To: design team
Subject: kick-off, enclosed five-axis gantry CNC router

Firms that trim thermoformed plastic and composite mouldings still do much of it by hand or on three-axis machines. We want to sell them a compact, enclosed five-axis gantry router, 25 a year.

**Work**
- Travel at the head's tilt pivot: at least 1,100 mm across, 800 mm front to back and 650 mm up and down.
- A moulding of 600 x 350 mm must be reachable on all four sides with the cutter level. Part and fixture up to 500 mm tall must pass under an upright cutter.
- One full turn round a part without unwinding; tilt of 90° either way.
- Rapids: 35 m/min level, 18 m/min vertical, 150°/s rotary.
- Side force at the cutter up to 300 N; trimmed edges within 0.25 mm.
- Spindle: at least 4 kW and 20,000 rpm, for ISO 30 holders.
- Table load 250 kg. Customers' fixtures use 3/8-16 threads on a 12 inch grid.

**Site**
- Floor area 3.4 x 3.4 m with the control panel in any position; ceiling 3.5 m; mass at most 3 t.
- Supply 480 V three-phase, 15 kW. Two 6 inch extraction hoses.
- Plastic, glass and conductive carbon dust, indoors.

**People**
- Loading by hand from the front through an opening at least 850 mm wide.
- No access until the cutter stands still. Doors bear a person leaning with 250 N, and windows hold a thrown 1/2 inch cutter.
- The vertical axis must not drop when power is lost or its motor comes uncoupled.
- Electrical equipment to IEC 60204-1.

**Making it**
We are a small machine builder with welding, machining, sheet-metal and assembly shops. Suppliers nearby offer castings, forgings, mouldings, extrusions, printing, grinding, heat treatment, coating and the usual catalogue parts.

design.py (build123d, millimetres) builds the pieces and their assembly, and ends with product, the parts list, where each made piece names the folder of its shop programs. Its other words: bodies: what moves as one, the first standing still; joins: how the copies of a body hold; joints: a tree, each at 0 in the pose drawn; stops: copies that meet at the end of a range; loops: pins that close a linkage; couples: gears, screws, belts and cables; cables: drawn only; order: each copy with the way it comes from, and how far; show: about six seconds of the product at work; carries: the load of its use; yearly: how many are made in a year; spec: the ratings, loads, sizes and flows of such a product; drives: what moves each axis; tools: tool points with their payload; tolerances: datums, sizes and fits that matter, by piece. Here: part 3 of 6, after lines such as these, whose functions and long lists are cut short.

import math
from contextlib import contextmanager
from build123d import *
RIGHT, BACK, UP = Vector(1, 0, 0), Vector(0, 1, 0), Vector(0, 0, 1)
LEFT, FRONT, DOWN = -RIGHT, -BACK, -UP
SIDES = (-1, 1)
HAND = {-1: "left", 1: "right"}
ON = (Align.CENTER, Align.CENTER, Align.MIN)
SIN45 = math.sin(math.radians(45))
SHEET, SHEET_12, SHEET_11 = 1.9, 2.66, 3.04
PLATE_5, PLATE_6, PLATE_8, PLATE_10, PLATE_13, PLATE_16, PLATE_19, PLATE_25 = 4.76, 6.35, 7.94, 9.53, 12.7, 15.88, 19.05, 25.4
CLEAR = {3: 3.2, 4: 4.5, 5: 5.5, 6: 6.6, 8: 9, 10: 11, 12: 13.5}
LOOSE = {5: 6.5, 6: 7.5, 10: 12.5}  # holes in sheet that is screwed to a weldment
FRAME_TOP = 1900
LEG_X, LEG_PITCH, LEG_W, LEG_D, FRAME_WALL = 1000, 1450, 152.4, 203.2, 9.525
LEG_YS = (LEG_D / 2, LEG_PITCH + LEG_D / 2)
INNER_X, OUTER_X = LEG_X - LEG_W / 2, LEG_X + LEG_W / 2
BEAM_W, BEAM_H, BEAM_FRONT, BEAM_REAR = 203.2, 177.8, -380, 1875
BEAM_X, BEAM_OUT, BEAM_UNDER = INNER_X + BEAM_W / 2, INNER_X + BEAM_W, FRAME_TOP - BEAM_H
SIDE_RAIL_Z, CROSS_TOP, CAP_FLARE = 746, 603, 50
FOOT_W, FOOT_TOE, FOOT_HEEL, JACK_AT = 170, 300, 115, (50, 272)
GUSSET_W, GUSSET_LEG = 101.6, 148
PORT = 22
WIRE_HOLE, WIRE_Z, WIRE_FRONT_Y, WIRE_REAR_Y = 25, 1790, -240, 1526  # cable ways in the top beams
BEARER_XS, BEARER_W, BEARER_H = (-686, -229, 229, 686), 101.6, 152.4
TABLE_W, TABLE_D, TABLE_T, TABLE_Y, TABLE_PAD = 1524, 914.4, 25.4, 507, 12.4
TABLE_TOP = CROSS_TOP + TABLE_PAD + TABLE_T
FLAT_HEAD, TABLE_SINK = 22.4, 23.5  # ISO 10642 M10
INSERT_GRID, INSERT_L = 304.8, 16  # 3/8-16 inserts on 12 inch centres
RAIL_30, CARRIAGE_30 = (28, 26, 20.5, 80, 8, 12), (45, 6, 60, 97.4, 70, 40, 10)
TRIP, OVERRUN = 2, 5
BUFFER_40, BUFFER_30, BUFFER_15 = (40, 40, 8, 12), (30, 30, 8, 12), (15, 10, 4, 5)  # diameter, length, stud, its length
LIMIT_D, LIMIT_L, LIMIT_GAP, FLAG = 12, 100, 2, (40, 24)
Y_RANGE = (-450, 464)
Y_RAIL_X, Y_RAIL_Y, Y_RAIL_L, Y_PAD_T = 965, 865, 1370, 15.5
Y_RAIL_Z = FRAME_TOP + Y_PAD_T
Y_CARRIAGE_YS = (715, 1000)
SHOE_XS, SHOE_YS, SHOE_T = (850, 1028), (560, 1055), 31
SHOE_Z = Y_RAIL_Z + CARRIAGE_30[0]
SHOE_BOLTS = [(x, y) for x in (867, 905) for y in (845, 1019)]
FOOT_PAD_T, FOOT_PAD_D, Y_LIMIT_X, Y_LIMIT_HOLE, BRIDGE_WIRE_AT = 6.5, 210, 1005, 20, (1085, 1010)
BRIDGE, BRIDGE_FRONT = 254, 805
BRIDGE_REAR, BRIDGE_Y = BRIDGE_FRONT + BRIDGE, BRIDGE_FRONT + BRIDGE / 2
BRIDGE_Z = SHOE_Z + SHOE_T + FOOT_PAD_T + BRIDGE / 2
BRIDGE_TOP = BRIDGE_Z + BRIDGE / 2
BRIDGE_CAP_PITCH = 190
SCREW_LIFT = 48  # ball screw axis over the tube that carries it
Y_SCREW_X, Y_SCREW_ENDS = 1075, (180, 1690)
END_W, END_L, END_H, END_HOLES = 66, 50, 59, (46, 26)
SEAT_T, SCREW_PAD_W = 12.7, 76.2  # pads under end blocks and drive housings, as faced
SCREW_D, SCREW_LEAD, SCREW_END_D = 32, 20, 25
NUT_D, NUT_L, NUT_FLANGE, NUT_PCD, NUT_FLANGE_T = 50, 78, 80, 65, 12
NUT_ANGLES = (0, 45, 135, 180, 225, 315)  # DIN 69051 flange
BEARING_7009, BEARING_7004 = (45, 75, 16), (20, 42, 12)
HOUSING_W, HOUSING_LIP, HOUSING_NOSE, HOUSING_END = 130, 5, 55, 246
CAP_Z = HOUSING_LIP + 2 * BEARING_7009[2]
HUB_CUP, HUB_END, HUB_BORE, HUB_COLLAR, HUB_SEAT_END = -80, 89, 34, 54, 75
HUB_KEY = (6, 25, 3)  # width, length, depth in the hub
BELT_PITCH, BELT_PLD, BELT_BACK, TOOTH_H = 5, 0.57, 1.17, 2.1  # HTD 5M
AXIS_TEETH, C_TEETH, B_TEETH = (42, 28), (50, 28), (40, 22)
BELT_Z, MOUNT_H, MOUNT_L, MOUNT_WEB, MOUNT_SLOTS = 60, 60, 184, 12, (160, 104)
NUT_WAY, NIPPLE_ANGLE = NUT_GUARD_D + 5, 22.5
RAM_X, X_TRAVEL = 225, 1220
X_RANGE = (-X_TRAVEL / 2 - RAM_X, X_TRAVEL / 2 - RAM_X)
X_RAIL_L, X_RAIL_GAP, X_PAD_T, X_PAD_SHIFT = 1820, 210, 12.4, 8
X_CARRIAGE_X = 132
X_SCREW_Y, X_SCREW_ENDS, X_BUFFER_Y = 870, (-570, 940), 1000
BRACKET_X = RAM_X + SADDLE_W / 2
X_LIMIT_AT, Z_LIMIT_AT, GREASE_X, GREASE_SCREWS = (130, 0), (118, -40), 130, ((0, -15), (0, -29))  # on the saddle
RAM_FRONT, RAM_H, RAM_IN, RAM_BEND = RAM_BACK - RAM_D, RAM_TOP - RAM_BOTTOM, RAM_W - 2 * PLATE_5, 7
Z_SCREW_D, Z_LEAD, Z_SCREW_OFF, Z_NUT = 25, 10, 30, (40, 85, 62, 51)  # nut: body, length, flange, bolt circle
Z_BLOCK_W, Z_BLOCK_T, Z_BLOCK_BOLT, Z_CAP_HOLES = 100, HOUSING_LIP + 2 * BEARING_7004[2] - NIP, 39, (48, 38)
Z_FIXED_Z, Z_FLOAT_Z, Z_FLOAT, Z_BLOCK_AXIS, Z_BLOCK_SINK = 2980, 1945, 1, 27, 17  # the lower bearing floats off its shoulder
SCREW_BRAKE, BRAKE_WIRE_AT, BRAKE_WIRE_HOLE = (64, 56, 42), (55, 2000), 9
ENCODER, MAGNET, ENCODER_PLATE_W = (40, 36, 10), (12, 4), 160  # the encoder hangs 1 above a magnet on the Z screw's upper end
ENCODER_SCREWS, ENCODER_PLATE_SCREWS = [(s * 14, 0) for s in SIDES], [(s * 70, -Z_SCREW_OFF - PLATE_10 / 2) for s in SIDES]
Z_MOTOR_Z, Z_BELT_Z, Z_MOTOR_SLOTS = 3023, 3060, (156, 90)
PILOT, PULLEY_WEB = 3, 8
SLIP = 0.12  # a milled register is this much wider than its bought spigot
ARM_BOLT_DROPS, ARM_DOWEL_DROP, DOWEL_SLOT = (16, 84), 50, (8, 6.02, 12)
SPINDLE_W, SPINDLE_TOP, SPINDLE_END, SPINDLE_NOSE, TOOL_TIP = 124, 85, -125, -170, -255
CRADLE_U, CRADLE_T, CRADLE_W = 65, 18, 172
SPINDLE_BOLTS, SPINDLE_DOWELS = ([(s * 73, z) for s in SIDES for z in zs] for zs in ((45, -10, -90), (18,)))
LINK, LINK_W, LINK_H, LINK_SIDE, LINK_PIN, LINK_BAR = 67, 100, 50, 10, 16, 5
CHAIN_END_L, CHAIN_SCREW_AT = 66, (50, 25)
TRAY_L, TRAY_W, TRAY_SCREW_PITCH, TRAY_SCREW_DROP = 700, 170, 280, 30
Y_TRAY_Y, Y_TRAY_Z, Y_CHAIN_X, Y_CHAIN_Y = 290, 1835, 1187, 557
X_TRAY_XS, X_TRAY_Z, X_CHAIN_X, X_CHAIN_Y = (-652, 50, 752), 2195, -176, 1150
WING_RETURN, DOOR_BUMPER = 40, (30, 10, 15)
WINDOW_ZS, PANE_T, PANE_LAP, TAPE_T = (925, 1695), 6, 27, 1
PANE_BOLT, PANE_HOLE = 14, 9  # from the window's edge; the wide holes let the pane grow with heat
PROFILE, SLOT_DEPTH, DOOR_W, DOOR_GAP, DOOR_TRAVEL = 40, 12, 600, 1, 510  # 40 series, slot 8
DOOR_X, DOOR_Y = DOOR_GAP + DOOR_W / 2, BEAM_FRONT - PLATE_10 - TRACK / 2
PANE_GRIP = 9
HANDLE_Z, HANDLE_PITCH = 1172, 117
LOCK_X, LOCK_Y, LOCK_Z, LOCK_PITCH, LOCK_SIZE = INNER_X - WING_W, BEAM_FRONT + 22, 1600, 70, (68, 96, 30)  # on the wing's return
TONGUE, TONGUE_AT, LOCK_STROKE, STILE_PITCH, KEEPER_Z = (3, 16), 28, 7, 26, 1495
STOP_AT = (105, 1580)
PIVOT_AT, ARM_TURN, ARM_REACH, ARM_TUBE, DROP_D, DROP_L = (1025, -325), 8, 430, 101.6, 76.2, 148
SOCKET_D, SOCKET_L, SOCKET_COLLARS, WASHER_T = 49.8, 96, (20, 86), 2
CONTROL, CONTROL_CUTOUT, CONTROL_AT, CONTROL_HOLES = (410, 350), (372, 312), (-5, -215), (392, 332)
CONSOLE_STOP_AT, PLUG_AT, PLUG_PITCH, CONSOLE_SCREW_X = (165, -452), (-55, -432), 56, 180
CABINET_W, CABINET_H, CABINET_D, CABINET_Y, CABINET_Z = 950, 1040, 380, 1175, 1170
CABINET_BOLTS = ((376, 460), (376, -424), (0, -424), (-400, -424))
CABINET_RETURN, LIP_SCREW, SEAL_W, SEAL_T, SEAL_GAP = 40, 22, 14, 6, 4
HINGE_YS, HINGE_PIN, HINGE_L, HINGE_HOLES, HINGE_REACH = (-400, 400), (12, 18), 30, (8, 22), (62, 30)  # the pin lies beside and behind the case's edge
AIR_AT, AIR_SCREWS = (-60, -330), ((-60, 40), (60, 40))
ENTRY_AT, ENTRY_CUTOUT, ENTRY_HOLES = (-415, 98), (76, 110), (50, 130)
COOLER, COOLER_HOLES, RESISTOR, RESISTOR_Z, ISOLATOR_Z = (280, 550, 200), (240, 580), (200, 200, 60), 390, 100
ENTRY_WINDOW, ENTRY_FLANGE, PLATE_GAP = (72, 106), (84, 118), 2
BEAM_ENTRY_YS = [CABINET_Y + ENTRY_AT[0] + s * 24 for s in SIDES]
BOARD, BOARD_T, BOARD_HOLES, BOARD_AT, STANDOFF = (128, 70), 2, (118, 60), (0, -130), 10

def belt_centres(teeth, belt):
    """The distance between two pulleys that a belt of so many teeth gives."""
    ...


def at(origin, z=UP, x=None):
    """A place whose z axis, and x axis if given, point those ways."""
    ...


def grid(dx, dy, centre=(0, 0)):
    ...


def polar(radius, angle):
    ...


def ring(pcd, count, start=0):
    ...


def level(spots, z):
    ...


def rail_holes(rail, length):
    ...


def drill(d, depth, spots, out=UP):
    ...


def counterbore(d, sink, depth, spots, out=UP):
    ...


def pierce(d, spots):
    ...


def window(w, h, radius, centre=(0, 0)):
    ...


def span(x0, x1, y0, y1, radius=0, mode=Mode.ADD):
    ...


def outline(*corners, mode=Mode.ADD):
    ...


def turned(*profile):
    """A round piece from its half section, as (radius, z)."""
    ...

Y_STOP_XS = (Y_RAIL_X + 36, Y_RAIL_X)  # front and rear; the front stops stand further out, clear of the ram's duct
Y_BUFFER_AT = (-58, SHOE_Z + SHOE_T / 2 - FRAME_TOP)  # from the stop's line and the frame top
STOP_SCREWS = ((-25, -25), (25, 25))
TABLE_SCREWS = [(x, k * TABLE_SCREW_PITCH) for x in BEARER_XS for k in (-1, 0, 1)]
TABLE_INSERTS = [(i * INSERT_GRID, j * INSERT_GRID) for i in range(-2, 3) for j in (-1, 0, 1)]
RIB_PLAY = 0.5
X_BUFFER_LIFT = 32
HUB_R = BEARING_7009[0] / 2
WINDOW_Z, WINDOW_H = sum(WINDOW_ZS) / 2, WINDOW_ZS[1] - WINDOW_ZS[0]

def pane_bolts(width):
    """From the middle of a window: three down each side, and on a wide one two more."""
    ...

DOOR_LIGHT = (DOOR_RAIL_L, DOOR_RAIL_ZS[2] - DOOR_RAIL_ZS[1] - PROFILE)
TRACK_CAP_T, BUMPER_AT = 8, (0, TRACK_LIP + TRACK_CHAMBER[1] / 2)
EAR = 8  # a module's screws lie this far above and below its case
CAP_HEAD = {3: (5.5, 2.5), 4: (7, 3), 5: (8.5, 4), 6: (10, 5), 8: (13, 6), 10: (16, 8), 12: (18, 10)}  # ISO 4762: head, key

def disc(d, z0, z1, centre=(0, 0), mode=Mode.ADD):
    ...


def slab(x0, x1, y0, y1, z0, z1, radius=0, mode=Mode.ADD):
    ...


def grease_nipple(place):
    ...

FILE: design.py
def bearing_ring(bearing, inner):
    bore, outer, width = bearing
    pitch, play = (bore + outer) / 4 + (1 if bore < 30 else 0), 0 if inner else 0.05
    race = [(pitch + play, 0), (pitch + play, width / 2 - 3), (pitch + play + 2.5, width / 2), (pitch + play, width / 2 + 3), (pitch + play, width)]
    seat_r = bore / 2 if inner else outer / 2
    return turned((seat_r, 0), *race, (seat_r, width))


def rail_section(rail, play):
    w, n, h = rail[0] / 2 + play, rail[2] / 2 + play, rail[1]
    half = [(w, -play), (w, 0.45 * h), (n, 0.58 * h), (n, 0.68 * h), (w, 0.8 * h), (w, 0.95 * h + play), (w - 0.05 * h, h + play)]
    outline(*half, *[(-y, z) for y, z in half[::-1]])


def make_profile_rail(rail, length):
    with BuildPart() as bar:
        with BuildSketch(Plane.YZ):
            rail_section(rail, 0)
        extrude(amount=length / 2, both=True)
        counterbore(rail[4], rail[5], rail[1], [(x, 0, rail[1]) for x in rail_holes(rail, length)])
    return bar.part


def make_carriage(rail, carriage):
    height, gap, width, length, block, pitch, deep = carriage
    with BuildPart() as runner:
        slab(-block / 2, block / 2, -width / 2, width / 2, gap, height)
        slab(-length / 2, length / 2, 1 - width / 2, width / 2 - 1, gap, height - 2)  # end caps with wipers
        with BuildSketch(Plane.YZ):
            rail_section(rail, 0.05)
        extrude(amount=length / 2, both=True, mode=Mode.SUBTRACT)
        drill(rail[4], deep, level(grid(pitch, pitch), height))
        grease_nipple(at((length / 2, 0, height - 9), RIGHT))
    return runner.part


SCREW_END_L, SCREW_FLAT = END_L + 13, 11.5


def make_standing_screw(length):
    """Its thread runs from z = 0 to length; each end has a flat, and M25 x 1.5 to stretch it."""
    with BuildPart() as screw:
        disc(SCREW_D, 0.5, length)
        disc(SCREW_END_D, -SCREW_END_L, length + SCREW_END_L)
        for z in (-END_L / 2, length + END_L / 2):
            slab(-10, 10, SCREW_FLAT, SCREW_D, z - 8, z + 8, mode=Mode.SUBTRACT)
    return screw.part


def ball_nut(screw, body, length, flange, pcd, thread, nipple=True):
    """The flange seats on z = 0, with the body above."""
    with BuildPart() as nut:
        disc(body, 0, length - NUT_FLANGE_T)
        with BuildSketch():
            Circle(flange / 2)
            Rectangle(flange, 0.775 * flange, mode=Mode.INTERSECT)
            pierce(CLEAR[thread], [polar(pcd / 2, a) for a in NUT_ANGLES])
        extrude(amount=-NUT_FLANGE_T)
        disc(screw, -NUT_FLANGE_T, length, mode=Mode.SUBTRACT)
        if nipple:
            grease_nipple(at((*polar(pcd / 2, NIPPLE_ANGLE), -NUT_FLANGE_T), DOWN))
    return nut.part


Z_THREAD_L = Z_FIXED_Z - Z_FLOAT_Z + 2 * HOUSING_LIP
Z_SHOULDER = Z_FIXED_Z + HOUSING_LIP
KEY_RISE = {5: 2, 6: 2.5, 8: 3}  # DIN 6885
SCREW_BRAKE_Z = Z_FLOAT_Z + Z_FLOAT - Z_BLOCK_T
Z_KEY_SEATS = [at((8.5 + KEY_RISE[5] - 5, 0, z - Z_SHOULDER), RIGHT, UP) for z in (Z_BELT_Z - 11.5, SCREW_BRAKE_Z - 22)]


def make_z_ball_screw():
    """Its upper shoulder lies on z = 0; supplied with machined ends."""
    belt = Z_BELT_Z - Z_SHOULDER
    with BuildPart() as screw:
        disc(Z_SCREW_D, -Z_THREAD_L, 0)
        disc(BEARING_7004[0], -Z_THREAD_L - 28, belt - 25)
        disc(17, SCREW_BRAKE_Z - 38 - Z_SHOULDER, belt + 15)
        with BuildSketch(*map(Plane, Z_KEY_SEATS)):
            SlotOverall(HUB_KEY[1], 5)
        extrude(amount=5, mode=Mode.SUBTRACT)
    return screw.part


def make_screw_brake_case():
    """Seats on z = 0, with its pilot in the lower bearing block."""
    w, d, length = SCREW_BRAKE
    with BuildPart() as case:
        slab(-w / 2, w / 2, -d / 2, d / 2, 0, length, 8)
        disc(BEARING_7004[1] - SLIP, -3, 0)
        disc(35, -3, 2, mode=Mode.SUBTRACT)
        disc(26.2, 0, length - 2, mode=Mode.SUBTRACT)
        disc(48.2, 11.9, 18.1, mode=Mode.SUBTRACT)
        counterbore(5, length - 8, length, level(grid(*Z_CAP_HOLES), length))
    return case.part


def make_screw_brake_rotor():
    with BuildPart() as rotor:
        disc(26, 7, 38)
        disc(48, 12, 18)
        disc(17, 7, 38, mode=Mode.SUBTRACT)
        slab(0, 8.8 + KEY_RISE[5], -2.5, 2.5, 7, 38, mode=Mode.SUBTRACT)
    return rotor.part


def make_screw_encoder():
    """Hangs from z = 0, over its magnet."""
    w, d, h = ENCODER
    with BuildPart() as encoder:
        slab(-w / 2, w / 2, -d / 2, d / 2, -h, 0, 3)
        drill(4, 8, level(ENCODER_SCREWS, 0))
    return encoder.part


def make_grease_block():
    with BuildPart() as block:
        slab(-9, 9, -36, 8, 0, 17)
        grease_nipple(Pos(0, 0, 17))
        drill(CLEAR[5], 17, level(GREASE_SCREWS, 17))
    return block.part


def plug_spot(servo):
    return Vector(0, servo[0] / 2 + 8, 25 - servo[2])


def make_servo_case(servo):
    """The flange seats on z = 0, the shaft points up."""
    flange, flange_t, length, pilot, pcd, thread, shaft = servo[:7]
    half, notch = flange / 2, pcd / 2 * SIN45 - CAP_HEAD[thread][0] / 2 - 3
    with BuildPart() as case:
        slab(-half, half, -half, half, -flange_t, 0, flange / 14)
        with BuildSketch():
            Rectangle(flange, flange)
            for x, y in grid(2 * notch + flange, 2 * notch + flange):
                window(flange, flange, 5, (x, y))
        extrude(amount=20 - length)
        disc(0.8 * flange, -length, 0)  # encoder cap
        disc(pilot, 0, 3)
        plug = plug_spot(servo)
        disc(18, plug.Z, plug.Z + 35, (0, plug.Y))
        slab(-8, 8, 0, plug.Y, plug.Z + 15, plug.Z + 33)
        drill(CLEAR[thread], flange_t, level(ring(pcd, 4, 45), 0))
        disc(shaft + 0.1, 25 - length, 3, mode=Mode.SUBTRACT)
        disc(0.55 * flange + 0.6, 44.9 - length, -19.9, mode=Mode.SUBTRACT)
    return case.part


def make_servo_rotor(servo):
    flange, length, shaft, reach, key = servo[0], servo[2], *servo[6:]
    with BuildPart() as rotor:
        disc(shaft, 26 - length, reach)
        disc(0.55 * flange, 45 - length, -20)
        slab(0, shaft / 2 + KEY_RISE[key], -key / 2, key / 2, 6, reach - 2)
    return rotor.part


def pitch_radius(teeth):
    return teeth * BELT_PITCH / (2 * math.pi)


def toothed_rim(teeth, belt):
    """HTD 5M teeth between two flanges, about z = 0, with a groove on +x."""
    tip, face = pitch_radius(teeth) - BELT_PLD, belt / 2 + 1
    with BuildSketch() as rim:
        Circle(tip)
        with PolarLocations(tip, teeth):
            outline((0.2, 1.9), (-TOOTH_H - 0.1, 1), (-TOOTH_H - 0.1, -1), (0.2, -1.9), mode=Mode.SUBTRACT)
    extrude(rim.sketch, amount=face, both=True)
    for s in SIDES:
        disc(2 * tip + 5, s * face, s * (face + 1.5))


HUB_L = 9


def make_keyed_pulley(teeth, belt, bore, key):
    """Its hub lies below, with a set screw on the key."""
    low, top = -belt / 2 - 2.5, bore / 2 + KEY_RISE[key]
    with BuildPart() as pulley:
        toothed_rim(teeth, belt)
        disc(2 * top + 12, low - HUB_L, low)
        disc(bore, low - HUB_L, -low, mode=Mode.SUBTRACT)
        slab(0, top + 0.3, -key / 2, key / 2, low - HUB_L, -low, mode=Mode.SUBTRACT)
        drill(5, 7, [(top + 6, 0, low - HUB_L / 2)], RIGHT)
    return pulley.part


def make_hub_pulley():
    low, high = CAP_Z - BELT_Z, HUB_SEAT_END - BELT_Z
    with BuildPart() as pulley:
        toothed_rim(AXIS_TEETH[0], 25)
        disc(HUB_COLLAR + 3, low, 0)
        disc(2 * HUB_R, low, high, mode=Mode.SUBTRACT)
        slab(0, HUB_R + 3.3, -HUB_KEY[0] / 2, HUB_KEY[0] / 2, low, high, mode=Mode.SUBTRACT)
    return pulley.part


INPUT_RECESS = 4


def make_input_pulley(teeth, belt, reducer):
    """Centred on the reducer's input end, which lies below."""
    half = belt / 2 + 2.5
    with BuildPart() as pulley:
        toothed_rim(teeth, belt)
        disc(reducer[11], -half, INPUT_RECESS - half, mode=Mode.SUBTRACT)
        disc(reducer[11], INPUT_RECESS + PULLEY_WEB - half, half, mode=Mode.SUBTRACT)
        disc(reducer[9], -half, half, mode=Mode.SUBTRACT)
        drill(CLEAR[4], 2 * half, level(ring(reducer[12], 6), half))
    return pulley.part


def belt_run(teeth, centres):
    """The slope of the straight runs, in radians, and their length."""
    slope = math.asin((pitch_radius(teeth[0]) - pitch_radius(teeth[1])) / centres)
    return slope, centres * math.cos(slope)


def pulley_turns(teeth, centres):
    """How far each pulley is turned, for its grooves to take the belt's teeth."""
    slope, run = belt_run(teeth, centres)
    return [(90 - math.degrees(slope - arc / pitch_radius(n))) % (360 / n) for n, arc in zip(teeth, (BELT_PITCH / 2, run - BELT_PITCH / 2))]


def make_belt(teeth, count, width):
    """The large pulley lies at the origin, the motor's on +x."""
    centres = belt_centres(teeth, count)
    (r1, r2), (a, run) = map(pitch_radius, teeth), belt_run(teeth, centres)

    def point(s, h):
        if s < run:
            return (r1 + h) * math.sin(a) + s * math.cos(a), (r1 + h) * math.cos(a) - s * math.sin(a)
        s -= run
        if s < r2 * (math.pi - 2 * a):
            return centres + (r2 + h) * math.sin(a + s / r2), (r2 + h) * math.cos(a + s / r2)
        s -= r2 * (math.pi - 2 * a)
        if s < run:
            return centres + (r2 + h) * math.sin(a) - s * math.cos(a), -(r2 + h) * math.cos(a) - s * math.sin(a)
        return (r1 + h) * math.sin(a - (s - run) / r1), -(r1 + h) * math.cos(a - (s - run) / r1)

    tooth = ((-1.6, 0), (-0.8, TOOTH_H), (0.8, TOOTH_H), (1.6, 0))
    top1, top2 = point(0, BELT_BACK), point(run, BELT_BACK)
    with BuildPart() as belt:
        with BuildSketch():
            with BuildLine():
                Line(top2, top1)
                ThreePointArc(top1, (-r1 - BELT_BACK, 0), (top1[0], -top1[1]))
                Line((top1[0], -top1[1]), (top2[0], -top2[1]))
                ThreePointArc((top2[0], -top2[1]), (centres + r2 + BELT_BACK, 0), top2)
            make_face()
            outline(*[point((k + 0.5) * BELT_PITCH + u, -BELT_PLD - h) for k in range(count) for u, h in tooth], mode=Mode.SUBTRACT)
        extrude(amount=width / 2, both=True)
    return belt.part


def make_key(size):
    with BuildPart() as key:
        with BuildSketch():
            SlotOverall(HUB_KEY[1], size)
        extrude(amount=size)
    return key.part


def make_reducer_housing(reducer):
    """The flange seats on z = 0; the output looks up, the input down."""
    flange, flange_t, pcd, thread, body, depth, height, output, _, _, shaft = reducer[:11]
    with BuildPart() as case:
        disc(body, -depth, height - PILOT - 2)
        chamfer(case.edges().filter_by(GeomType.CIRCLE), 0.8)
        disc(flange, 0, flange_t)
        drill(CLEAR[thread], flange_t, level(ring(pcd, 12, 15), flange_t))
        disc(output + 0.2, 2, height, mode=Mode.SUBTRACT)
        disc(output + 8.2, 7.9, 14.1, mode=Mode.SUBTRACT)  # race of the crossed rollers
        disc(shaft + 0.2, -depth, 2, mode=Mode.SUBTRACT)
    return case.part


def make_reducer_output(reducer):
    thread, height, output, pcd, shaft = reducer[3], *reducer[6:9], reducer[10]
    with BuildPart() as flange:
        disc(output, 2.3, height)
        chamfer(flange.edges().filter_by(GeomType.CIRCLE), 0.5)
        disc(output + 8, 8, 14)
        drill(thread, 1.5 * thread + 1, level(ring(pcd, 12), height))
        disc(shaft + 0.2, 0, height, mode=Mode.SUBTRACT)
    return flange.part


def make_reducer_input(reducer):
    depth, height, bore, shaft, end, pcd, low = *reducer[5:7], *reducer[9:]
    with BuildPart() as quill:
        disc(shaft, -low, height - 1)
        disc(end, -low, -depth - 0.2)
        drill(4, 5, level(ring(pcd, 6), -low), DOWN)
        disc(bore, -low, height, mode=Mode.SUBTRACT)
    return quill.part


SPINDLE_PLUG = -SPINDLE_W / 2 - 22
GAUGE_LINE = SPINDLE_NOSE - 2
TAPER_END = GAUGE_LINE + 48
ISO_30 = [(31.75 / 2, GAUGE_LINE), (31.75 / 2 - 7, TAPER_END)]  # ISO 7388 size 30, taper 7 in 24


def make_spindle_case():
    """Origin: where the B axis crosses the spindle's; its foot looks toward +x."""
    with BuildPart() as case:
        with BuildSketch(Plane.XY.offset(SPINDLE_END)) as square:
            Rectangle(SPINDLE_W, SPINDLE_W)
            chamfer(square.vertices(), 10)
            for x in (-30, -10, 10, 30):
                for s in SIDES:
                    span(x - 2, x + 2, s * (SPINDLE_W / 2 - 2), s * SPINDLE_W, mode=Mode.SUBTRACT)  # cooling flutes
        extrude(amount=SPINDLE_TOP - SPINDLE_END)
        add(turned((0, SPINDLE_END), (54, SPINDLE_END), (54, SPINDLE_END - 18), (44, SPINDLE_END - 22), (42, SPINDLE_NOSE), (0, SPINDLE_NOSE)))
        with BuildSketch(Plane.YZ.offset(CRADLE_U)):
            span(2 - CRADLE_W / 2, CRADLE_W / 2 - 2, -104, 59, 12)
            pierce(CLEAR[8], SPINDLE_BOLTS)
            pierce(DOWEL_SLOT[1], SPINDLE_DOWELS[:1])
            with Locations(SPINDLE_DOWELS[1]):
                SlotOverall(*DOWEL_SLOT[:2], mode=Mode.SUBTRACT)
        extrude(amount=-12)
        slab(SPINDLE_PLUG, 0, -30, 30, -30, 50, 5)  # plug box
        disc(50.1, SPINDLE_NOSE, 60, mode=Mode.SUBTRACT)
        disc(64.6, -90.1, 30.1, mode=Mode.SUBTRACT)
    return case.part


def make_spindle_hood():
    """Covers the fan, which draws its air through the ring of holes."""
    half, top, wall = SPINDLE_W / 2 - 2, SPINDLE_TOP + 22, 4
    with BuildPart() as hood:
        slab(-half, half, -half, half, SPINDLE_TOP, top, 16)
        fillet(hood.edges().group_by(Axis.Z)[-1], 6)
        disc(2 * (half - wall), SPINDLE_TOP, top - wall, mode=Mode.SUBTRACT)
        drill(14, wall, level(ring(70, 10), top))
    return hood.part


def make_spindle_shaft():
    return turned(*ISO_30, (11, TAPER_END), (11, TAPER_END + 50), (0, TAPER_END + 50), (0, 59), (25, 59), (25, 30), (32, 30), (32, -90), (25, -90), (25, GAUGE_LINE))


def make_drawbar_gripper():
    """Four sprung fingers that draw the holder's pull stud in."""
    z = TAPER_END
    with BuildPart() as gripper:
        add(turned((4.47, z + 18), (7.5, z + 16), (7.5, z + 49.2), (11, z + 49.2), (11, z + 50), (6.8, z + 50), (6.8, z + 19), (4.47, z + 19)))
        for w, h in ((10, 0.8), (0.8, 10)):
            slab(-w, w, -h, h, z, z + 40, mode=Mode.SUBTRACT)
    return gripper.part


CUTTER_D, COLLET_Z = 12.7, GAUGE_LINE - 38
ER_32 = [(16.5 - rise * math.tan(math.radians(8)), COLLET_Z + rise) for rise in (34, 2, 0)] + [(13, COLLET_Z - 6)]  # DIN 6499


def make_tool_holder():
    z = GAUGE_LINE
    stud = [(4.5, TAPER_END), (4.5, TAPER_END + 19), (6.5, TAPER_END + 19), (6.5, TAPER_END + 22), (4.5, TAPER_END + 24), (0, TAPER_END + 24)]
    return turned(*ISO_30, *stud, (0, ER_32[0][1]), *ER_32[:2], (20, ER_32[1][1]), (20, z - 19),
                  (25, z - 19), (25, z - 15), (22, z - 11), (25, z - 7), (25, z - 3), (31.75 / 2, z - 3))


def make_collet():
    bore = CUTTER_D / 2 - 0.02
    with BuildPart() as collet:
        add(turned((bore, ER_32[0][1]), ER_32[0], *ER_32[2:], (bore, ER_32[3][1])))
        for z, start in ((COLLET_Z - 6, 0), (COLLET_Z - 1, 22.5)):  # slit from each end in turn
            with BuildSketch(Plane.XY.offset(z)), PolarLocations(11, 8, start):
                Rectangle(12, 0.8)
            extrude(amount=35, mode=Mode.SUBTRACT)
    return collet.part


def make_collet_nut():
    return turned(*ER_32[2:], (21, COLLET_Z - 6), (25, COLLET_Z - 2), (25, COLLET_Z + 16), (20, COLLET_Z + 16), (20, COLLET_Z))


def make_cutter():
    with BuildPart() as cutter:
        disc(CUTTER_D, TOOL_TIP, GAUGE_LINE - 10)
        for s in SIDES:
            slab(s * 1.5, s * CUTTER_D, 0, s * CUTTER_D, TOOL_TIP, TOOL_TIP + 30, mode=Mode.SUBTRACT)
    return cutter.part


def chain_cheeks(x, inner, reach):
    """The two side plates round a pin at x: inner ones carry the pin, outer ones its eye."""
    half = LINK_W / 2
    near, far = (half - LINK_SIDE, half - LINK_SIDE / 2 - 0.15) if inner else (half - LINK_SIDE / 2 + 0.15, half)
    for s in SIDES:
        with BuildSketch(Plane.XZ.offset(s * near)) as cheek:
            with Locations((x, 0)):
                Circle(LINK_H / 2 - 0.2)
            span(x, x + reach, -LINK_H / 2, LINK_H / 2)
            if not inner:
                pierce(LINK_PIN + 0.3, [(x, 0)])
        extrude(cheek.sketch, amount=s * (far - near))
        if inner:
            with Locations(at((x, -s * near, 0), FRONT * s)):
                Cylinder(LINK_PIN / 2, LINK_SIDE, align=ON)


def make_chain_link():
    clear, half = LINK_H / 2 + 1, LINK_W / 2
    with BuildPart() as link:
        for s in SIDES:
            slab(clear, LINK - clear, s * (half - LINK_SIDE), s * half, -LINK_H / 2, LINK_H / 2)
            slab(LINK / 2 - 7, LINK - 14, LINK_SIDE - half, half - LINK_SIDE, s * (LINK_H / 2 - LINK_BAR), s * LINK_H / 2)
            slab(12, LINK / 2, LINK_SIDE + 0.5 - half, half - LINK_SIDE - 0.5, s * (LINK_H / 2 - LINK_BAR), s * LINK_H / 2)
        chain_cheeks(0, False, clear)
        chain_cheeks(LINK, True, -clear)
    return link.part


def chain_end(way):
    """The fixed end (-1) has its floor outside the loop, the moving end (1) inside it."""
    clear, half = LINK_H / 2 + 1, LINK_W / 2
    with BuildPart() as end:
        slab(way * clear, way * CHAIN_END_L, -half, half, way * (LINK_H / 2 - LINK_BAR), way * LINK_H / 2)
        for s in SIDES:
            slab(way * clear, way * (clear + 20), s * (half - LINK_SIDE), s * half, -LINK_H / 2, LINK_H / 2)
        chain_cheeks(0, way < 0, way * clear)
        drill(CLEAR[6], LINK_H, [(way * CHAIN_SCREW_AT[0], s * CHAIN_SCREW_AT[1], LINK_H / 2) for s in SIDES])
    return end.part


def make_glazing_gasket():
    w, h = DOOR_LIGHT
    with BuildPart() as gasket:
        with BuildSketch():
            Rectangle(w + 2 * SLOT_DEPTH, h + 2 * SLOT_DEPTH)
            Rectangle(w, h, mode=Mode.SUBTRACT)
        extrude(amount=4.1, both=True)
        slab(-w / 2 - PANE_GRIP, w / 2 + PANE_GRIP, -h / 2 - PANE_GRIP, h / 2 + PANE_GRIP, -PANE_T / 2, PANE_T / 2, mode=Mode.SUBTRACT)
    return gasket.part


def make_glazing_tape(width):
    with BuildPart() as tape:
        with BuildSketch():
            RectangleRounded(width + 2 * PANE_LAP, WINDOW_H + 2 * PANE_LAP, 5)
            window(width + 4, WINDOW_H + 4, 10)
            pierce(PANE_HOLE, pane_bolts(width))
        extrude(amount=TAPE_T)
    return tape.part


def foam_frame(width, height, strip, t):
    with BuildPart() as seal:
        with BuildSketch():
            Rectangle(width, height)
            Rectangle(width - 2 * strip, height - 2 * strip, mode=Mode.SUBTRACT)
        extrude(amount=t)
    return seal.part

def make_door_handle():
    with BuildPart() as handle:
        with BuildSketch(Plane.XZ) as bow:
            span(-HANDLE_PITCH / 2 - 10, HANDLE_PITCH / 2 + 10, 0, 46)
            fillet(bow.vertices().group_by(Axis.Y)[-1], 16)
            window(HANDLE_PITCH - 20, 66, 9)
        extrude(amount=10, both=True)
        counterbore(6, 43, 46, [(s * HANDLE_PITCH / 2, 0, 46) for s in SIDES])
    return handle.part


LOCK_BOLT = at((0, 0, -LOCK_SIZE[2] / 2), RIGHT)


def make_guard_lock():
    """Seats on z = 0, where the tongue enters by a funnel. Only the tongue frees the bolt, so it can't report locked with the door open."""
    w, h, d = LOCK_SIZE
    with BuildPart() as lock:
        slab(-w / 2, w / 2, -h / 2, h / 2, -d, 0, 3)
        for z, play in ((0, 6), (-5, 2), (4 - d, 2)):
            with BuildSketch(Plane.XY.offset(z)), Locations((TONGUE_AT, 0)):
                Rectangle(TONGUE[0] + play, TONGUE[1] + 2 * play)
        loft(ruled=True, mode=Mode.SUBTRACT)
        drill(6.2, TONGUE_AT + 4.2, [(TONGUE_AT + 4.2, 0, -d / 2)], RIGHT)
        drill(12.2, 16 + LOCK_STROKE, [(16, 0, -d / 2)], RIGHT)
        drill(5, 12, [(0, s * LOCK_PITCH / 2, 0) for s in SIDES])
    return lock.part


def make_lock_bolt():
    return turned((0, 0), (6, 0), (6, 16), (3, 16), (3, TONGUE_AT + 3), (2, TONGUE_AT + 4), (0, TONGUE_AT + 4))


TONGUE_FOOT = DOOR_GAP + DOOR_W - LOCK_X
TONGUE_SCREWS = [(LOCK_Y - DOOR_Y, s * STILE_PITCH / 2) for s in SIDES]


def make_lock_tongue():
    """The lock's own angled actuator, on the outer stile's side; in the lock's coordinates."""
    t, w = TONGUE
    with BuildPart() as tongue:
        slab(TONGUE_AT - t / 2, TONGUE_SCREWS[0][0] + 12, -22, 22, TONGUE_FOOT, TONGUE_FOOT + t, 3)
        slab(TONGUE_AT - t / 2, TONGUE_AT + t / 2, -w / 2, w / 2, 6 - LOCK_SIZE[2], TONGUE_FOOT)
        drill(9, t, [(TONGUE_AT + t / 2, 0, -LOCK_SIZE[2] / 2)], RIGHT)
        drill(LOOSE[6], t, level(TONGUE_SCREWS, TONGUE_FOOT + t))
    return tongue.part


def stop_box(z0, z1, crown):
    with BuildPart() as box:
        slab(-38, 38, -40, 40, z0, z1, 12)
        if crown:
            fillet(box.edges().group_by(Axis.Z)[-1], crown)
        counterbore(5, 44, 55, level(STOP_SCREWS, 55))
    return box.part


def make_stop_knob():
    return turned((0, 0), (14, 0), (14, 16), (20, 18), (20, 26), (15, 31), (0, 33))


def switch_body(w, h, depth):
    """Behind a 22.5 hole, with its neck through the sheet."""
    with BuildPart() as block:
        slab(-w / 2, w / 2, -h / 2, h / 2, -depth, -SHEET)
        disc(22, -SHEET, 0)
        slab(-1.5, 1.5, 0, 12.7, -SHEET, 0)
    return block.part


SCREEN, KNOBS = (-150, 62, -25, 140), ((-35, -115), (35, -115), (95, -115))


def make_control_panel():
    w, h = CONTROL
    with BuildPart() as panel:
        slab(-w / 2, w / 2, -h / 2, h / 2, 0, 8, 6)
        slab(1 - CONTROL_CUTOUT[0] / 2, CONTROL_CUTOUT[0] / 2 - 1, 1 - CONTROL_CUTOUT[1] / 2, CONTROL_CUTOUT[1] / 2 - 1, -50, 0, 4)
        slab(*[edge + 1.5 * s for edge, s in zip(SCREEN, SIDES * 2)], 5, 8, mode=Mode.SUBTRACT)
        drill(CLEAR[5], 8, level(grid(*CONTROL_HOLES), 8))
    return panel.part


def make_control_screen():
    with BuildPart() as screen:
        slab(*SCREEN, 5, 7)
    return screen.part


def make_control_keypad():
    with BuildPart() as keys:
        with BuildSketch(Plane.XY.offset(8)):
            outline((-178, -150), (182, -150), (182, 150), (82, 150), (82, -42), (-178, -42))
        extrude(amount=0.6)
        with BuildSketch(Plane.XY.offset(8.6)):
            for centre, pitch, count in (((132, 45), (23, 24), (4, 8)), ((-44, -58), (30, 1), (7, 1)), ((-125, -112), (23, 22), (4, 3)), ((150, -112), (24, 22), (2, 3))):
                with Locations(centre), GridLocations(*pitch, *count):
                    Rectangle(17, 16)
        extrude(amount=1.5)
        for centre in KNOBS:
            disc(6, 8, 20, centre)
    return keys.part


def make_control_knob():
    return turned((2.96, 0), (13, 0), (11, 15), (10, 16), (0, 16), (0, 11), (2.96, 11))


def make_pendant():
    """Handwheel pendant; its magnet stands on z = 0."""
    with BuildPart() as pendant:
        with BuildSketch(Plane.XY.offset(14)) as face:
            outline((-54, 105), (-54, 15), (-34, -15), (-34, -110), (34, -110), (34, -15), (54, 15), (54, 105))
            fillet(face.vertices(), 22)
        extrude(amount=36)
        fillet(pendant.edges().group_by(Axis.Z)[-1], 6)
        slab(-16, 8, -60, 60, 0, 14)
        for s in SIDES:
            disc(24, 50, 62, (s * 24, 62))
    return pendant.part


def make_pendant_plug():
    with BuildPart() as plug:
        slab(-22, 22, -36, 36, 0, 5, 5)
        slab(-20, 20, -21, 21, 5, 30, 5)
        slab(-22, 22, -22, 22, 30, 100, 8)
        drill(CLEAR[5], 5, [(0, s * PLUG_PITCH / 2, 5) for s in SIDES])
    return plug.part


def make_clamping_lever():
    with BuildPart() as lever:
        disc(8, -25, 0)
        disc(18, 0, 30)
        with BuildSketch(Plane.XZ):
            outline((0, 16), (63, 38), (63, 45), (0, 29))
        extrude(amount=6, both=True)
    return lever.part


def make_module(size):
    """Switchgear on its back, with an ear above and below, a terminal strip and vents."""
    w, h, d = size
    with BuildPart() as module:
        slab(-w / 2, w / 2, -h / 2, h / 2, 0, d)
        slab(-12, 12, -h / 2 - 2 * EAR, h / 2 + 2 * EAR, 0, 5)
        slab(6 - w / 2, 18 - w / 2, 10 - h / 2, h / 2 - 10, d, d + 10)
        for k in range(4):
            slab(24 - w / 2, w / 2 - 6, h / 2 - 14 - 10 * k, h / 2 - 10 - 10 * k, d - 3, d, mode=Mode.SUBTRACT)
        drill(CLEAR[5], 5, [(0, s * (h / 2 + EAR), 5) for s in SIDES])
    return module.part


def make_cooler():
    w, h, d = COOLER
    with BuildPart() as cooler:
        slab(-w / 2, w / 2, -h / 2 - 25, h / 2 + 25, 0, 5)
        slab(-w / 2, w / 2, -h / 2, h / 2, 5, d, 12)
        for k in range(8):
            slab(30 - w / 2, w / 2 - 30, 20 * k - 230, 20 * k - 220, d - 5, d, mode=Mode.SUBTRACT)
        drill(CLEAR[5], 5, level(grid(*COOLER_HOLES), 5))
    return cooler.part


AIR_OUTLET = (-48, 22, 35)


def make_air_valve():
    """Filter regulator with its bowl, knob and gauge, and the solenoid valve beside it, on a back plate; the shop's air comes in on +x."""
    with BuildPart() as unit:
        slab(-70, 70, -25, 50, 0, 5, 4)
        slab(-65, 45, -22, AIR_OUTLET[1], 5, 60, 3)
        disc(40, 60, 75, (15, 0))
        for d, length, start, out in ((40, 95, (15, -22), FRONT), (10, 110, (15, -22), FRONT), (32, 50, (15, 22), BACK), (14, 25, (45, 0), RIGHT)):
            with Locations(at((*start, AIR_OUTLET[2]), out)):
                Cylinder(d / 2, length, align=ON)
        drill(CLEAR[5], 5, level(AIR_SCREWS, 5))
    return unit.part


HINGE_FACE = HINGE_PIN[1] + SEAL_GAP + SHEET


def make_hinge_foot():
    """On the cabinet's side; the pin lies along z."""
    side = HINGE_PIN[0]
    with BuildPart() as foot:
        with BuildSketch():
            Circle(6.5)
            span(-3, 3, -14, 0)
            span(-3, side, -14, -9)
            span(side - 5, side, -HINGE_REACH[1] - 9, -9)
        extrude(amount=-HINGE_L)
        disc(6, 0, HINGE_L)
        drill(CLEAR[5], 5, [(side, -HINGE_REACH[1], -z) for z in HINGE_HOLES], RIGHT)
    return foot.part


def make_hinge_leaf():
    with BuildPart() as leaf:
        with BuildSketch():
            Circle(6.5)
            span(1, 6.5, 0, HINGE_FACE + 5)
            span(1, HINGE_REACH[0] + 9, HINGE_FACE, HINGE_FACE + 5)
            pierce(6.1, [(0, 0)])
        extrude(amount=HINGE_L)
        drill(CLEAR[5], 5, [(HINGE_REACH[0], HINGE_FACE + 5, z) for z in HINGE_HOLES], BACK)
    return leaf.part


def make_isolator_knob():
    with BuildPart() as knob:
        slab(-32, 32, -32, 32, 0, 8, 4)
        disc(50, 8, 18)
        slab(-6, 6, -28, 28, 18, 36, 3)
    return knob.part


def make_cable_entry():
    with BuildPart() as entry:
        slab(-45, 45, -75, 75, 0, 9, 6)
        with BuildSketch():
            RectangleRounded(*ENTRY_WINDOW, 3)
        extrude(amount=9, mode=Mode.SUBTRACT)
        with BuildSketch():
            RectangleRounded(ENTRY_FLANGE[0] + 2, ENTRY_FLANGE[1] + 2, 4)
        extrude(amount=2, mode=Mode.SUBTRACT)  # squeezes the grommet's flange by a fifth
        drill(CLEAR[5], 9, level(grid(*ENTRY_HOLES), 9))
    return entry.part


def make_entry_grommet():
    with BuildPart() as grommet:
        for size, height in ((ENTRY_FLANGE, 2.5), (ENTRY_WINDOW, 9)):
            with BuildSketch():
                RectangleRounded(*size, 3)
                for d, centre in ENTRY_WAYS:
                    pierce(d, [centre])
            extrude(amount=height)
    return grommet.part


def make_supply_gland():
    return turned((8.5, -12), (12.5, -12), (12.5, 0), (16, 0), (16, 20), (12, 28), (8.5, 28))


def make_standoff():
    with BuildPart() as post:
        with BuildSketch():
            RegularPolygon(2.75, 6, major_radius=False)
        extrude(amount=STANDOFF)
        disc(3, -6, 0)
        drill(3, 7, [(0, 0, STANDOFF)])
    return post.part


def grommet(hole, bore, wall, head=1.5):
    """Its head lies on z = 0, and its bead catches behind the wall."""
    r = hole / 2
    return turned((bore / 2, -wall - 2), (r - 1, -wall - 2), (r + 0.6, -wall), (r, -wall), (r, 0), (r + 2, 0), (r + 1, head), (bore / 2, head))


def make_hole_plug():
    return grommet(PORT, 0, PLATE_5)


def make_door_bumper():
    with BuildPart() as bumper:
        Box(*DOOR_BUMPER, align=ON)
        disc(4, -TRACK_CAP_T, 0)
    return bumper.part


# ---------------------------------------------------------------- where each copy lies, in the order of assembly

PLACES, BODIES, JOINS, STEPS, SCREW_KINDS = {}, {"frame": []}, [], [[]], {}
JOINTS, COUPLES, LOOPS = [], [], []


def spot(frame, *point):
    return (frame * Pos(*point)).position


def way(frame, direction=UP):
    return spot(frame, direction) - frame.position


def lay(piece, body, places):
    """Gives copies of a piece their places and their body, and returns their names."""
    places, known = places if isinstance(places, list) else [places], PLACES.setdefault(piece, [])
    names = [f"{piece}-{len(known) + k + 1}" for k in range(len(places))]
    known += places
    BODIES.setdefault(body, []).extend(names)
    return names


def step(names, source=None, travel=60, **words):
    """The source is the way that the copies come from, or a list of moves from their place outward."""
    if source is not None:
        words |= {"path": source} if isinstance(source, list) else {"from": source, "travel": travel}
    STEPS[-1].append({"put": names, **words})
    return names


def put(piece, body, places, source=None, travel=60, **words):
    return step(lay(piece, body, places), source, travel, **words)


@contextmanager
def bench(name, source, travel=60, **words):
    """What is built aside, and then goes in as one."""
    STEPS.append([])
    yield
    steps = STEPS.pop()
    STEPS[-1].append({"group": name, "steps": steps})
    step(["@" + name], source, travel, **words)


def join(copies, hosts, how="weld"):
    JOINS.extend([copy, hosts[k % len(hosts)], how] for k, copy in enumerate(copies))
    return copies


def screws(head, d, length, body, frame, spots, out=UP, travel=None, then=(), lock="thread lock"):
    piece = f"{head} screw M{d}x{length}" + f", {lock}" * bool(lock and length <= 25)  # short screws stretch too little to stay tight; all that spin are among them
    SCREW_KINDS[piece] = {"Cap": "ISO4762", "Button": "ISO7380", "Countersunk": "ISO10642", "Set": "ISO4026"}[head] + f" M{d}x{length}"
    source, travel = way(frame, out), travel or length + 3
    return put(piece, body, [frame * at(p, out) for p in spots], [source * travel, *then] if then else source, travel)


def bolts(length, body, frame, spots, grip, travel=15):
    """M5 screws through a unit on a case's sheet, with nuts inside."""
    screws("Button", 5, length, body, frame, level(spots, grip))
    put("Nut M5", body, [frame * at(p, DOWN) for p in level(spots, -SHEET)], way(frame, DOWN), travel)


def hinge(name, on, moves, frame, **words):
    JOINTS.append({"name": name, "type": "hinge", "on": on, "moves": moves, "at": frame.position, "axis": way(frame), **words})


def slide(name, on, moves, point, axis, limits, **words):
    JOINTS.append({"name": name, "type": "slide", "on": on, "moves": moves, "at": point, "axis": axis, "range": limits, **words})


def guide(axis, rail, length, frame, body, mover, offsets):
    """A profile rail, screwed down against its pad's shoulder, and its two carriages run on from the +x end, with their grease nipples outward."""
    put(f"{axis} rail", body, frame, way(frame))
    screws("Cap", rail[4], 25, body, frame, [(x, 0, rail[1] - rail[5]) for x in rail_holes(rail, length)], travel=45)
    for x, turn in zip(sorted(offsets), (180, 0)):
        put(f"{axis} carriage", mover, frame * Pos(x, 0, 0) * Rot(0, 0, turn), way(frame, RIGHT), length / 2 - x + 50)


def flag_places(switch, limits):
    """Where a slide's two flags lie along its travel, for a switch that moves between those limits."""
    return [switch + limit + e * (TRIP + FLAG[0] / 2) for e, limit in zip(SIDES, limits)]


def limit_switch(body, tip, nut, side=1):
    """Its tail points along z; the lock nut bears on the plate's face at that height, from that side. Gives the place of its lead."""
    put("Limit switch", body, tip, way(tip), LIMIT_L)
    put("Limit switch nut", body, tip * at((0, 0, nut), UP * side), way(tip) * side, LIMIT_L / 2 + side * (LIMIT_L / 2 - nut) + 1)
    return spot(tip, 0, 0, LIMIT_L)


def stop_gussets(body, feet, lugs, tubes):
    """Each foot is a point on the lug's back, and the way that leads off it."""
    places = [at(point, away.cross(UP), away) * Pos(0, 0, -PLATE_13 / 2) for point, away in feet]
    join(join(put("Stop gusset", body, places, UP), lugs), tubes)


def bearing(size, body, rotor, frame, source):
    return step(lay(f"Bearing {size} outer ring", body, frame) + lay(f"Bearing {size} inner ring", rotor, frame), source, 50)


def keyed_pulley(piece, rotor, frame, belt, bore, key, source):
    pulley = put(piece, rotor, frame, source)
    screws("Set", 5, 6, rotor, frame, [(bore / 2 + KEY_RISE[key] + 6, 0, -belt / 2 - 2.5 - HUB_L / 2)], RIGHT)
    return pulley[0]


def servo_motor(piece, servo, body, rotor, frame, pulley, pulley_frame, belt):
    """A servo with its pulley. Gives the names of case, rotor and pulley."""
    shaft = at(frame.position, way(frame), way(pulley_frame, RIGHT))
    unit = step(lay(f"{piece} case", body, frame) + lay(f"{piece} rotor", rotor, shaft))
    return *unit, keyed_pulley(pulley, rotor, pulley_frame, belt, servo[6], servo[8], way(frame))


def belt_stage(piece, body, frame, centres, driven, rotor, pulleys):
    belt = put(piece, body, frame, in_place="wound")  # endless: slipped over its pulleys before the motor is drawn back and screwed down
    hinge(rotor, body, rotor, frame * Pos(centres, 0, 0))
    COUPLES.append({"follows": rotor, "drive": driven, "between": pulleys, "belt": belt[0]})


FLIP = Rot(180, 0, 0)
HERE = Location()


class Chain:
    """An energy chain. It leaves its fixed end along x of that frame, and curls toward z over so many pins."""

    def __init__(self, axis, fixed, before, pins, after, curl=180):
        self.axis, self.fixed, self.before, self.pins, self.angle = axis, fixed, before, pins, curl / pins
        self.links, place = [], fixed
        for k in range(before + pins - 1 + after):
            place = place * Rot(0, -self.bend(k), 0)
            self.links.append(place)
            place = place * Pos(LINK, 0, 0)
        self.moving = place * Rot(0, curl - 180, 0)
        self.names = [f"{axis} chain {k + 1}" for k in range(len(self.links))]

    def bend(self, k, rolled=0):
        return self.angle if 0 <= k + rolled - self.before < self.pins else 0

    def fit(self, body, mover):
        self.body, self.mover = body, mover
        for piece, owner, frame, s in (("Chain fixed end", body, self.fixed, -1), ("Chain moving end", mover, self.moving, 1)):
            put(piece, owner, frame, way(frame, DOWN * s))
            holes = [(s * CHAIN_SCREW_AT[0], side * CHAIN_SCREW_AT[1]) for side in SIDES]
            in_tray = s < 0 and self.axis != "Z"
            screws("Button", 6, 16 if in_tray else 12, owner, frame, level(holes, s * (LINK_H / 2 - LINK_BAR)), DOWN * s)
            if in_tray:
                put("Nut M6", owner, [frame * at(p, DOWN) for p in level(holes, -LINK_H / 2 - SHEET_12)], DOWN, 15)
        for k, (name, place) in enumerate(zip(self.names, self.links)):
            put("Chain link", name, place, in_place="opened")  # the chain comes ready linked, and its bars open for the cables
            hinge(name, ([body] + self.names)[k], name, place * Rot(90, 0, 0), range=[-self.bend(k), 45 - self.bend(k)], limp=True)
        LOOPS.append({"between": [self.names[-1], mover], "at": self.moving.position, "axis": way(self.moving, BACK)})

    def pose(self, rolled, extent):
        free = range(self.before - extent[0], self.before + self.pins - extent[1])
        return {self.axis: 2 * LINK * rolled, **{name: self.bend(k, rolled) - self.bend(k) for k, name in enumerate(self.names) if k not in free}}

    def lane(self, across, inward):
        stations = [(self.body, self.fixed, -30), *[(n, p, LINK / 2) for n, p in zip(self.names, self.links)], (self.mover, self.moving, 30)]
        return [[body, spot(place, x, across, inward), way(place, RIGHT)] for body, place, x in stations]


Z_LOOP = LINK * sum(math.sin(math.radians(36 * k)) for k in range(1, 5))
Y_CHAIN = Chain("Y", at((Y_CHAIN_X, Y_CHAIN_Y, Y_TRAY_Z + LINK_H / 2), UP, FRONT), 4, 5, 8, curl=170)
X_CHAIN = Chain("X", at((X_CHAIN_X, X_CHAIN_Y, X_TRAY_Z + LINK_H / 2), UP, LEFT), 4, 6, 12)
Z_CHAIN = Chain("Z", at((RAM_X + 207, RAM_FRONT - PLATE_8 - LINK_H / 2 + Z_LOOP, 2492), FRONT, DOWN), 6, 5, 8)

# Frame, bridge and ram are MIG welded with 3 mm of stock on every seat, then stress-relieved, faced on the portal mill and tapped
LEGS = [(s, k) for k in (0, 1) for s in SIDES]
feet = put("Foot plate", "frame", [Pos(s * LEG_X, LEG_YS[k], 0) * Rot(0, 0, 180 * k) * (Pos(0, 0, PLATE_19) * Rot(0, 180, 0) if (s < 0) != k else HERE) for s, k in LEGS])
legs = join(put("Leg", "frame", [Pos(s * LEG_X, LEG_YS[k], PLATE_19) * Rot(0, 0, 90 - 90 * s) for s, k in LEGS], UP), feet)
toe = Pos(0, -LEG_D / 2 - GUSSET_LEG / 2, PLATE_19 + GUSSET_LEG / 2) * at((0, 0, 0), (0, 1, 1), Vector(0, -1, 1)) * Pos(-GUSSET_W / 2, 0, 0)
join(join(put("Foot gusset", "frame", [Pos(s * LEG_X, LEG_YS[k], 0) * Rot(0, 0, 180 * k) * toe for s, k in LEGS], UP), feet), legs)
side_rails = put("Side rail", "frame", [Pos(s * LEG_X, LEG_D, SIDE_RAIL_Z) * Rot(0, 90 - 90 * s, 0) for s in SIDES], UP, 1200)
join(legs, side_rails)
cross_front = put("Front cross member", "frame", Pos(0, LEG_W / 2, CROSS_TOP - LEG_D / 2), FRONT, 200)
cross_rear = put("Rear cross member", "frame", Pos(0, LEG_PITCH + LEG_W / 2, CROSS_TOP - LEG_D / 2), BACK, 250)
join(legs[:2], cross_front)
join(legs[2:], cross_rear)
bearers = join(join(put("Table bearer", "frame", [Pos(x, LEG_W, CROSS_TOP - BEARER_H / 2) for x in BEARER_XS], UP, 200), cross_front), cross_rear)
join(put("Table pad", "frame", [at((x, TABLE_Y, CROSS_TOP), UP, BACK) for x in BEARER_XS], UP), bearers)
floors = put("Chip floor", "frame", [Pos(0, TABLE_Y, CROSS_TOP), Pos(0, TABLE_Y, CROSS_TOP + SHEET_11) * Rot(0, 180, 0)], UP)
join(join(floors, cross_front), cross_rear)
beams = [put(f"Top beam {HAND[s]}", "frame", Pos(s * BEAM_X, 0, FRAME_TOP), UP)[0] for s in SIDES]
join(legs, beams)
join(beams, put("Rear tie", "frame", Pos(0, LEG_PITCH + LEG_W / 2, FRAME_TOP - BEAM_H / 2), UP, 200))


def across(side, x, y, z, t):
    """For a plate that stands across the machine from y back to y + t, turned round on the left."""
    return at((side * x, y + t * (side > 0), z), FRONT * side, RIGHT * side)


join(put("Beam front cap", "frame", [across(s, BEAM_X, BEAM_FRONT - PLATE_10, FRAME_TOP, PLATE_10) for s in SIDES], FRONT), beams)
BEAM_ENDS = [at((s * BEAM_X, BEAM_REAR, FRAME_TOP - BEAM_H / 2), BACK) for s in SIDES]
join(put("Beam rear cap", "frame", BEAM_ENDS, BACK), beams)
join(put("Y rail pad", "frame", [at((s * Y_RAIL_X, Y_RAIL_Y, FRAME_TOP), UP, FRONT * s) for s in SIDES], UP), beams)
join(put("Screw pad", "frame", [at((s * Y_SCREW_X, y + e * END_L / 2, FRAME_TOP), UP, FRONT * s) for e, y in zip(SIDES, Y_SCREW_ENDS) for s in SIDES], UP), beams)
join(put("Cabinet pad", "frame", [at((OUTER_X, CABINET_Y + y, CABINET_Z + z), RIGHT) for y, z in CABINET_BOLTS], RIGHT), [legs[3]] * 2 + [side_rails[1]] * 2)
STOP_BOX = at((-OUTER_X - PLATE_6, *STOP_AT), LEFT, FRONT)
join(put("Stop pad", "frame", STOP_BOX * Pos(0, 0, -PLATE_6), LEFT), legs)
Y_STOPS = [y + limit + e * (OVERRUN + BUFFER_40[1]) for e, y, limit in zip(SIDES, SHOE_YS, Y_RANGE)]
lugs = join(put("Y stop lug", "frame", [across(s, x, y - PLATE_25 * (e < 0), FRAME_TOP, PLATE_25) for e, x, y in zip(SIDES, Y_STOP_XS, Y_STOPS) for s in SIDES], UP), beams)
stop_gussets("frame", [((s * (x - 14), y + e * PLATE_25, FRAME_TOP), BACK * e) for e, x, y in zip(SIDES, Y_STOP_XS, Y_STOPS) for s in SIDES], lugs, beams)
join(put("Limit flag", "frame", [at((s * Y_LIMIT_X, y, FRAME_TOP), UP, BACK) for y in flag_places(BRIDGE_Y, Y_RANGE) for s in SIDES], UP), beams)
ARM_SOCKET = Pos(*PIVOT_AT, FRAME_TOP + SOCKET_COLLARS[0])
join(put("Arm socket", "frame", ARM_SOCKET, UP, 120), beams[1:])
put("Jack screw", "frame", [Pos(s * (LEG_X + JACK_AT[0]), LEG_YS[k] + (2 * k - 1) * JACK_AT[1], 30) for s, k in LEGS], UP)
for s in SIDES:
    join(put("Beam grommet", "frame", at((s * INNER_X, WIRE_FRONT_Y, WIRE_Z), LEFT * s), LEFT * s, 20), [beams[s > 0]], "snap")
join(put("Beam grommet", "frame", [at((BEAM_OUT, y, WIRE_Z), RIGHT) for y in BEAM_ENTRY_YS], RIGHT, 20), beams[1:], "snap")

# Table and Y guides
TABLE = Pos(0, TABLE_Y, TABLE_TOP)
join(put("Table seal", "frame", Pos(0, TABLE_Y, CROSS_TOP + SHEET_11), UP), floors, "glue")  # keeps chips from under the table
put("Table", "frame", TABLE, UP)
screws("Countersunk", 10, 35, "frame", TABLE, level(TABLE_SCREWS, (FLAT_HEAD - TABLE_SINK) / 2))
put("Table insert", "frame", [TABLE * Pos(x, y, -INSERT_L - 0.5) for x, y in TABLE_INSERTS], UP)
LIMIT_LEADS = {}
for s in SIDES:
    guide("Y", RAIL_30, Y_RAIL_L, at((s * Y_RAIL_X, Y_RAIL_Y, Y_RAIL_Z), UP, FRONT), "frame", "bridge", [Y_RAIL_Y - y for y in Y_CARRIAGE_YS])
    with bench(f"{HAND[s]} bridge foot", UP, 80):
        put(f"Bridge foot {HAND[s]}", "bridge", Pos(s * Y_RAIL_X, BRIDGE_FRONT, SHOE_Z))
        tip = FRAME_TOP + PLATE_6 + LIMIT_GAP
        LIMIT_LEADS[s] = limit_switch("bridge", Pos(s * Y_LIMIT_X, BRIDGE_Y, tip) * Rot(0, 0, 90), SHOE_Z - tip, -1)
    screws("Cap", 8, 30, "bridge", HERE, [p for y in Y_CARRIAGE_YS for p in level(grid(CARRIAGE_30[5], CARRIAGE_30[5], (s * Y_RAIL_X, y)), SHOE_Z + SHOE_T - 9)], travel=45)
for e, x, y in zip(SIDES, Y_STOP_XS, Y_STOPS):
    put("Buffer 40", "frame", [at((s * (x + Y_BUFFER_AT[0]), y, FRAME_TOP + Y_BUFFER_AT[1]), FRONT * e) for s in SIDES], FRONT * e)
slide("Y", "frame", "bridge", (Y_RAIL_X, sum(Y_CARRIAGE_YS) / 2, Y_RAIL_Z + 15), BACK, Y_RANGE)

# The bridge
Y_DRIVES = {s: at((s * Y_SCREW_X, BRIDGE_REAR + SEAT_T, FRAME_TOP + SCREW_LIFT), BACK, Vector(-s, 0, 1)) for s in SIDES}
X_DRIVE = at((BRACKET_X + PLATE_13 + SEAT_T, X_SCREW_Y, BRIDGE_TOP + SCREW_LIFT), RIGHT, Vector(0, 1, 1))
X_STOPS = [BRACKET_X + limit + PLATE_13 * (e > 0) + e * (OVERRUN + BUFFER_40[1]) for e, limit in zip(SIDES, X_RANGE)]
X_RAILS = [at((0, BRIDGE_FRONT - X_PAD_T, BRIDGE_Z + s * X_RAIL_GAP / 2), FRONT, RIGHT * s) for s in SIDES]
with bench("bridge", UP, 100):
    tube = put("Bridge tube", "bridge", Pos(0, BRIDGE_Y, BRIDGE_Z))
    for s in SIDES:
        join(put("Bridge rib", "bridge", at((s * (BEAM_OUT - PLATE_10), BRIDGE_Y, BRIDGE_Z - RIB_PLAY / 2), RIGHT * s), RIGHT * s), tube)
    join(put("X rail pad", "bridge", [rail * Pos(0, -X_PAD_SHIFT, -X_PAD_T) for rail in X_RAILS], FRONT), tube)
    join(put("Drive pad", "bridge", list(Y_DRIVES.values()), BACK), tube)
    join(put("Screw pad", "bridge", [at((x + e * END_L / 2, X_SCREW_Y, BRIDGE_TOP), UP, LEFT) for e, x in zip(SIDES, X_SCREW_ENDS)], UP), tube)
    join(put("Foot pad", "bridge", [at((s * Y_RAIL_X, BRIDGE_Y, BRIDGE_Z - BRIDGE / 2), DOWN, RIGHT * s) for s in SIDES], DOWN), tube)
    join(put("Limit flag", "bridge", [at((x, BRIDGE_FRONT, BRIDGE_Z + X_LIMIT_AT[1]), FRONT) for x in flag_places(RAM_X + X_LIMIT_AT[0], X_RANGE)], FRONT), tube)
    lugs = [at((x, X_BUFFER_Y, BRIDGE_TOP), RIGHT * e, BACK * e) for e, x in zip(SIDES, X_STOPS)]
    stop_gussets("bridge", [(spot(lug, 0, 0, PLATE_25), way(lug)) for lug in lugs], join(put("X stop lug", "bridge", lugs, UP), tube), tube)
    join(put("Beam grommet", "bridge", Pos(*BRIDGE_WIRE_AT, BRIDGE_TOP), UP, 20), tube, "snap")
    for lug in lugs:
        put("Buffer 40", "bridge", lug * at((0, X_BUFFER_LIFT, 0), DOWN), way(lug, DOWN))
    for s, rail in zip(SIDES, X_RAILS):
        guide("X", RAIL_30, X_RAIL_L, rail, "bridge", "saddle", [s * (RAM_X + e * X_CARRIAGE_X) for e in SIDES])
for s in SIDES:
    screws("Cap", 10, 50, "bridge", HERE, [(s * x, y, SHOE_Z) for x, y in SHOE_BOLTS], DOWN, then=[LEFT * s * 600, FRONT * 1500])
BRIDGE_CAPS = [at((s * BEAM_OUT, BRIDGE_Y, BRIDGE_Z - RIB_PLAY / 2), RIGHT * s) for s in SIDES]
put("Bridge cap", "bridge", BRIDGE_CAPS[0], LEFT)
with bench("right bridge cap", RIGHT, 60):
    cap = put("Bridge cap", "bridge", BRIDGE_CAPS[1])
    chain_seat = spot(Y_CHAIN.moving, CHAIN_SCREW_AT[0], 0, LINK_H / 2)
    join(put("Chain angle", "bridge", Pos(BEAM_OUT + SHEET_11, chain_seat.Y, chain_seat.Z), RIGHT), cap)
for frame in BRIDGE_CAPS:
    screws("Button", 6, 12, "bridge", frame, level(grid(BRIDGE_CAP_PITCH, BRIDGE_CAP_PITCH), SHEET_11))
for body, frame in [("frame", at((BEAM_OUT, Y_TRAY_Y, Y_TRAY_Z), UP, FRONT))] + [("bridge", Pos(x, BRIDGE_REAR, X_TRAY_Z)) for x in X_TRAY_XS]:
    put("Chain tray", body, frame, way(frame, BACK))
    screws("Button", 6, 12, body, frame, [(k * TRAY_SCREW_PITCH, SHEET_12, -TRAY_SCREW_DROP) for k in (-1, 0, 1)], BACK)
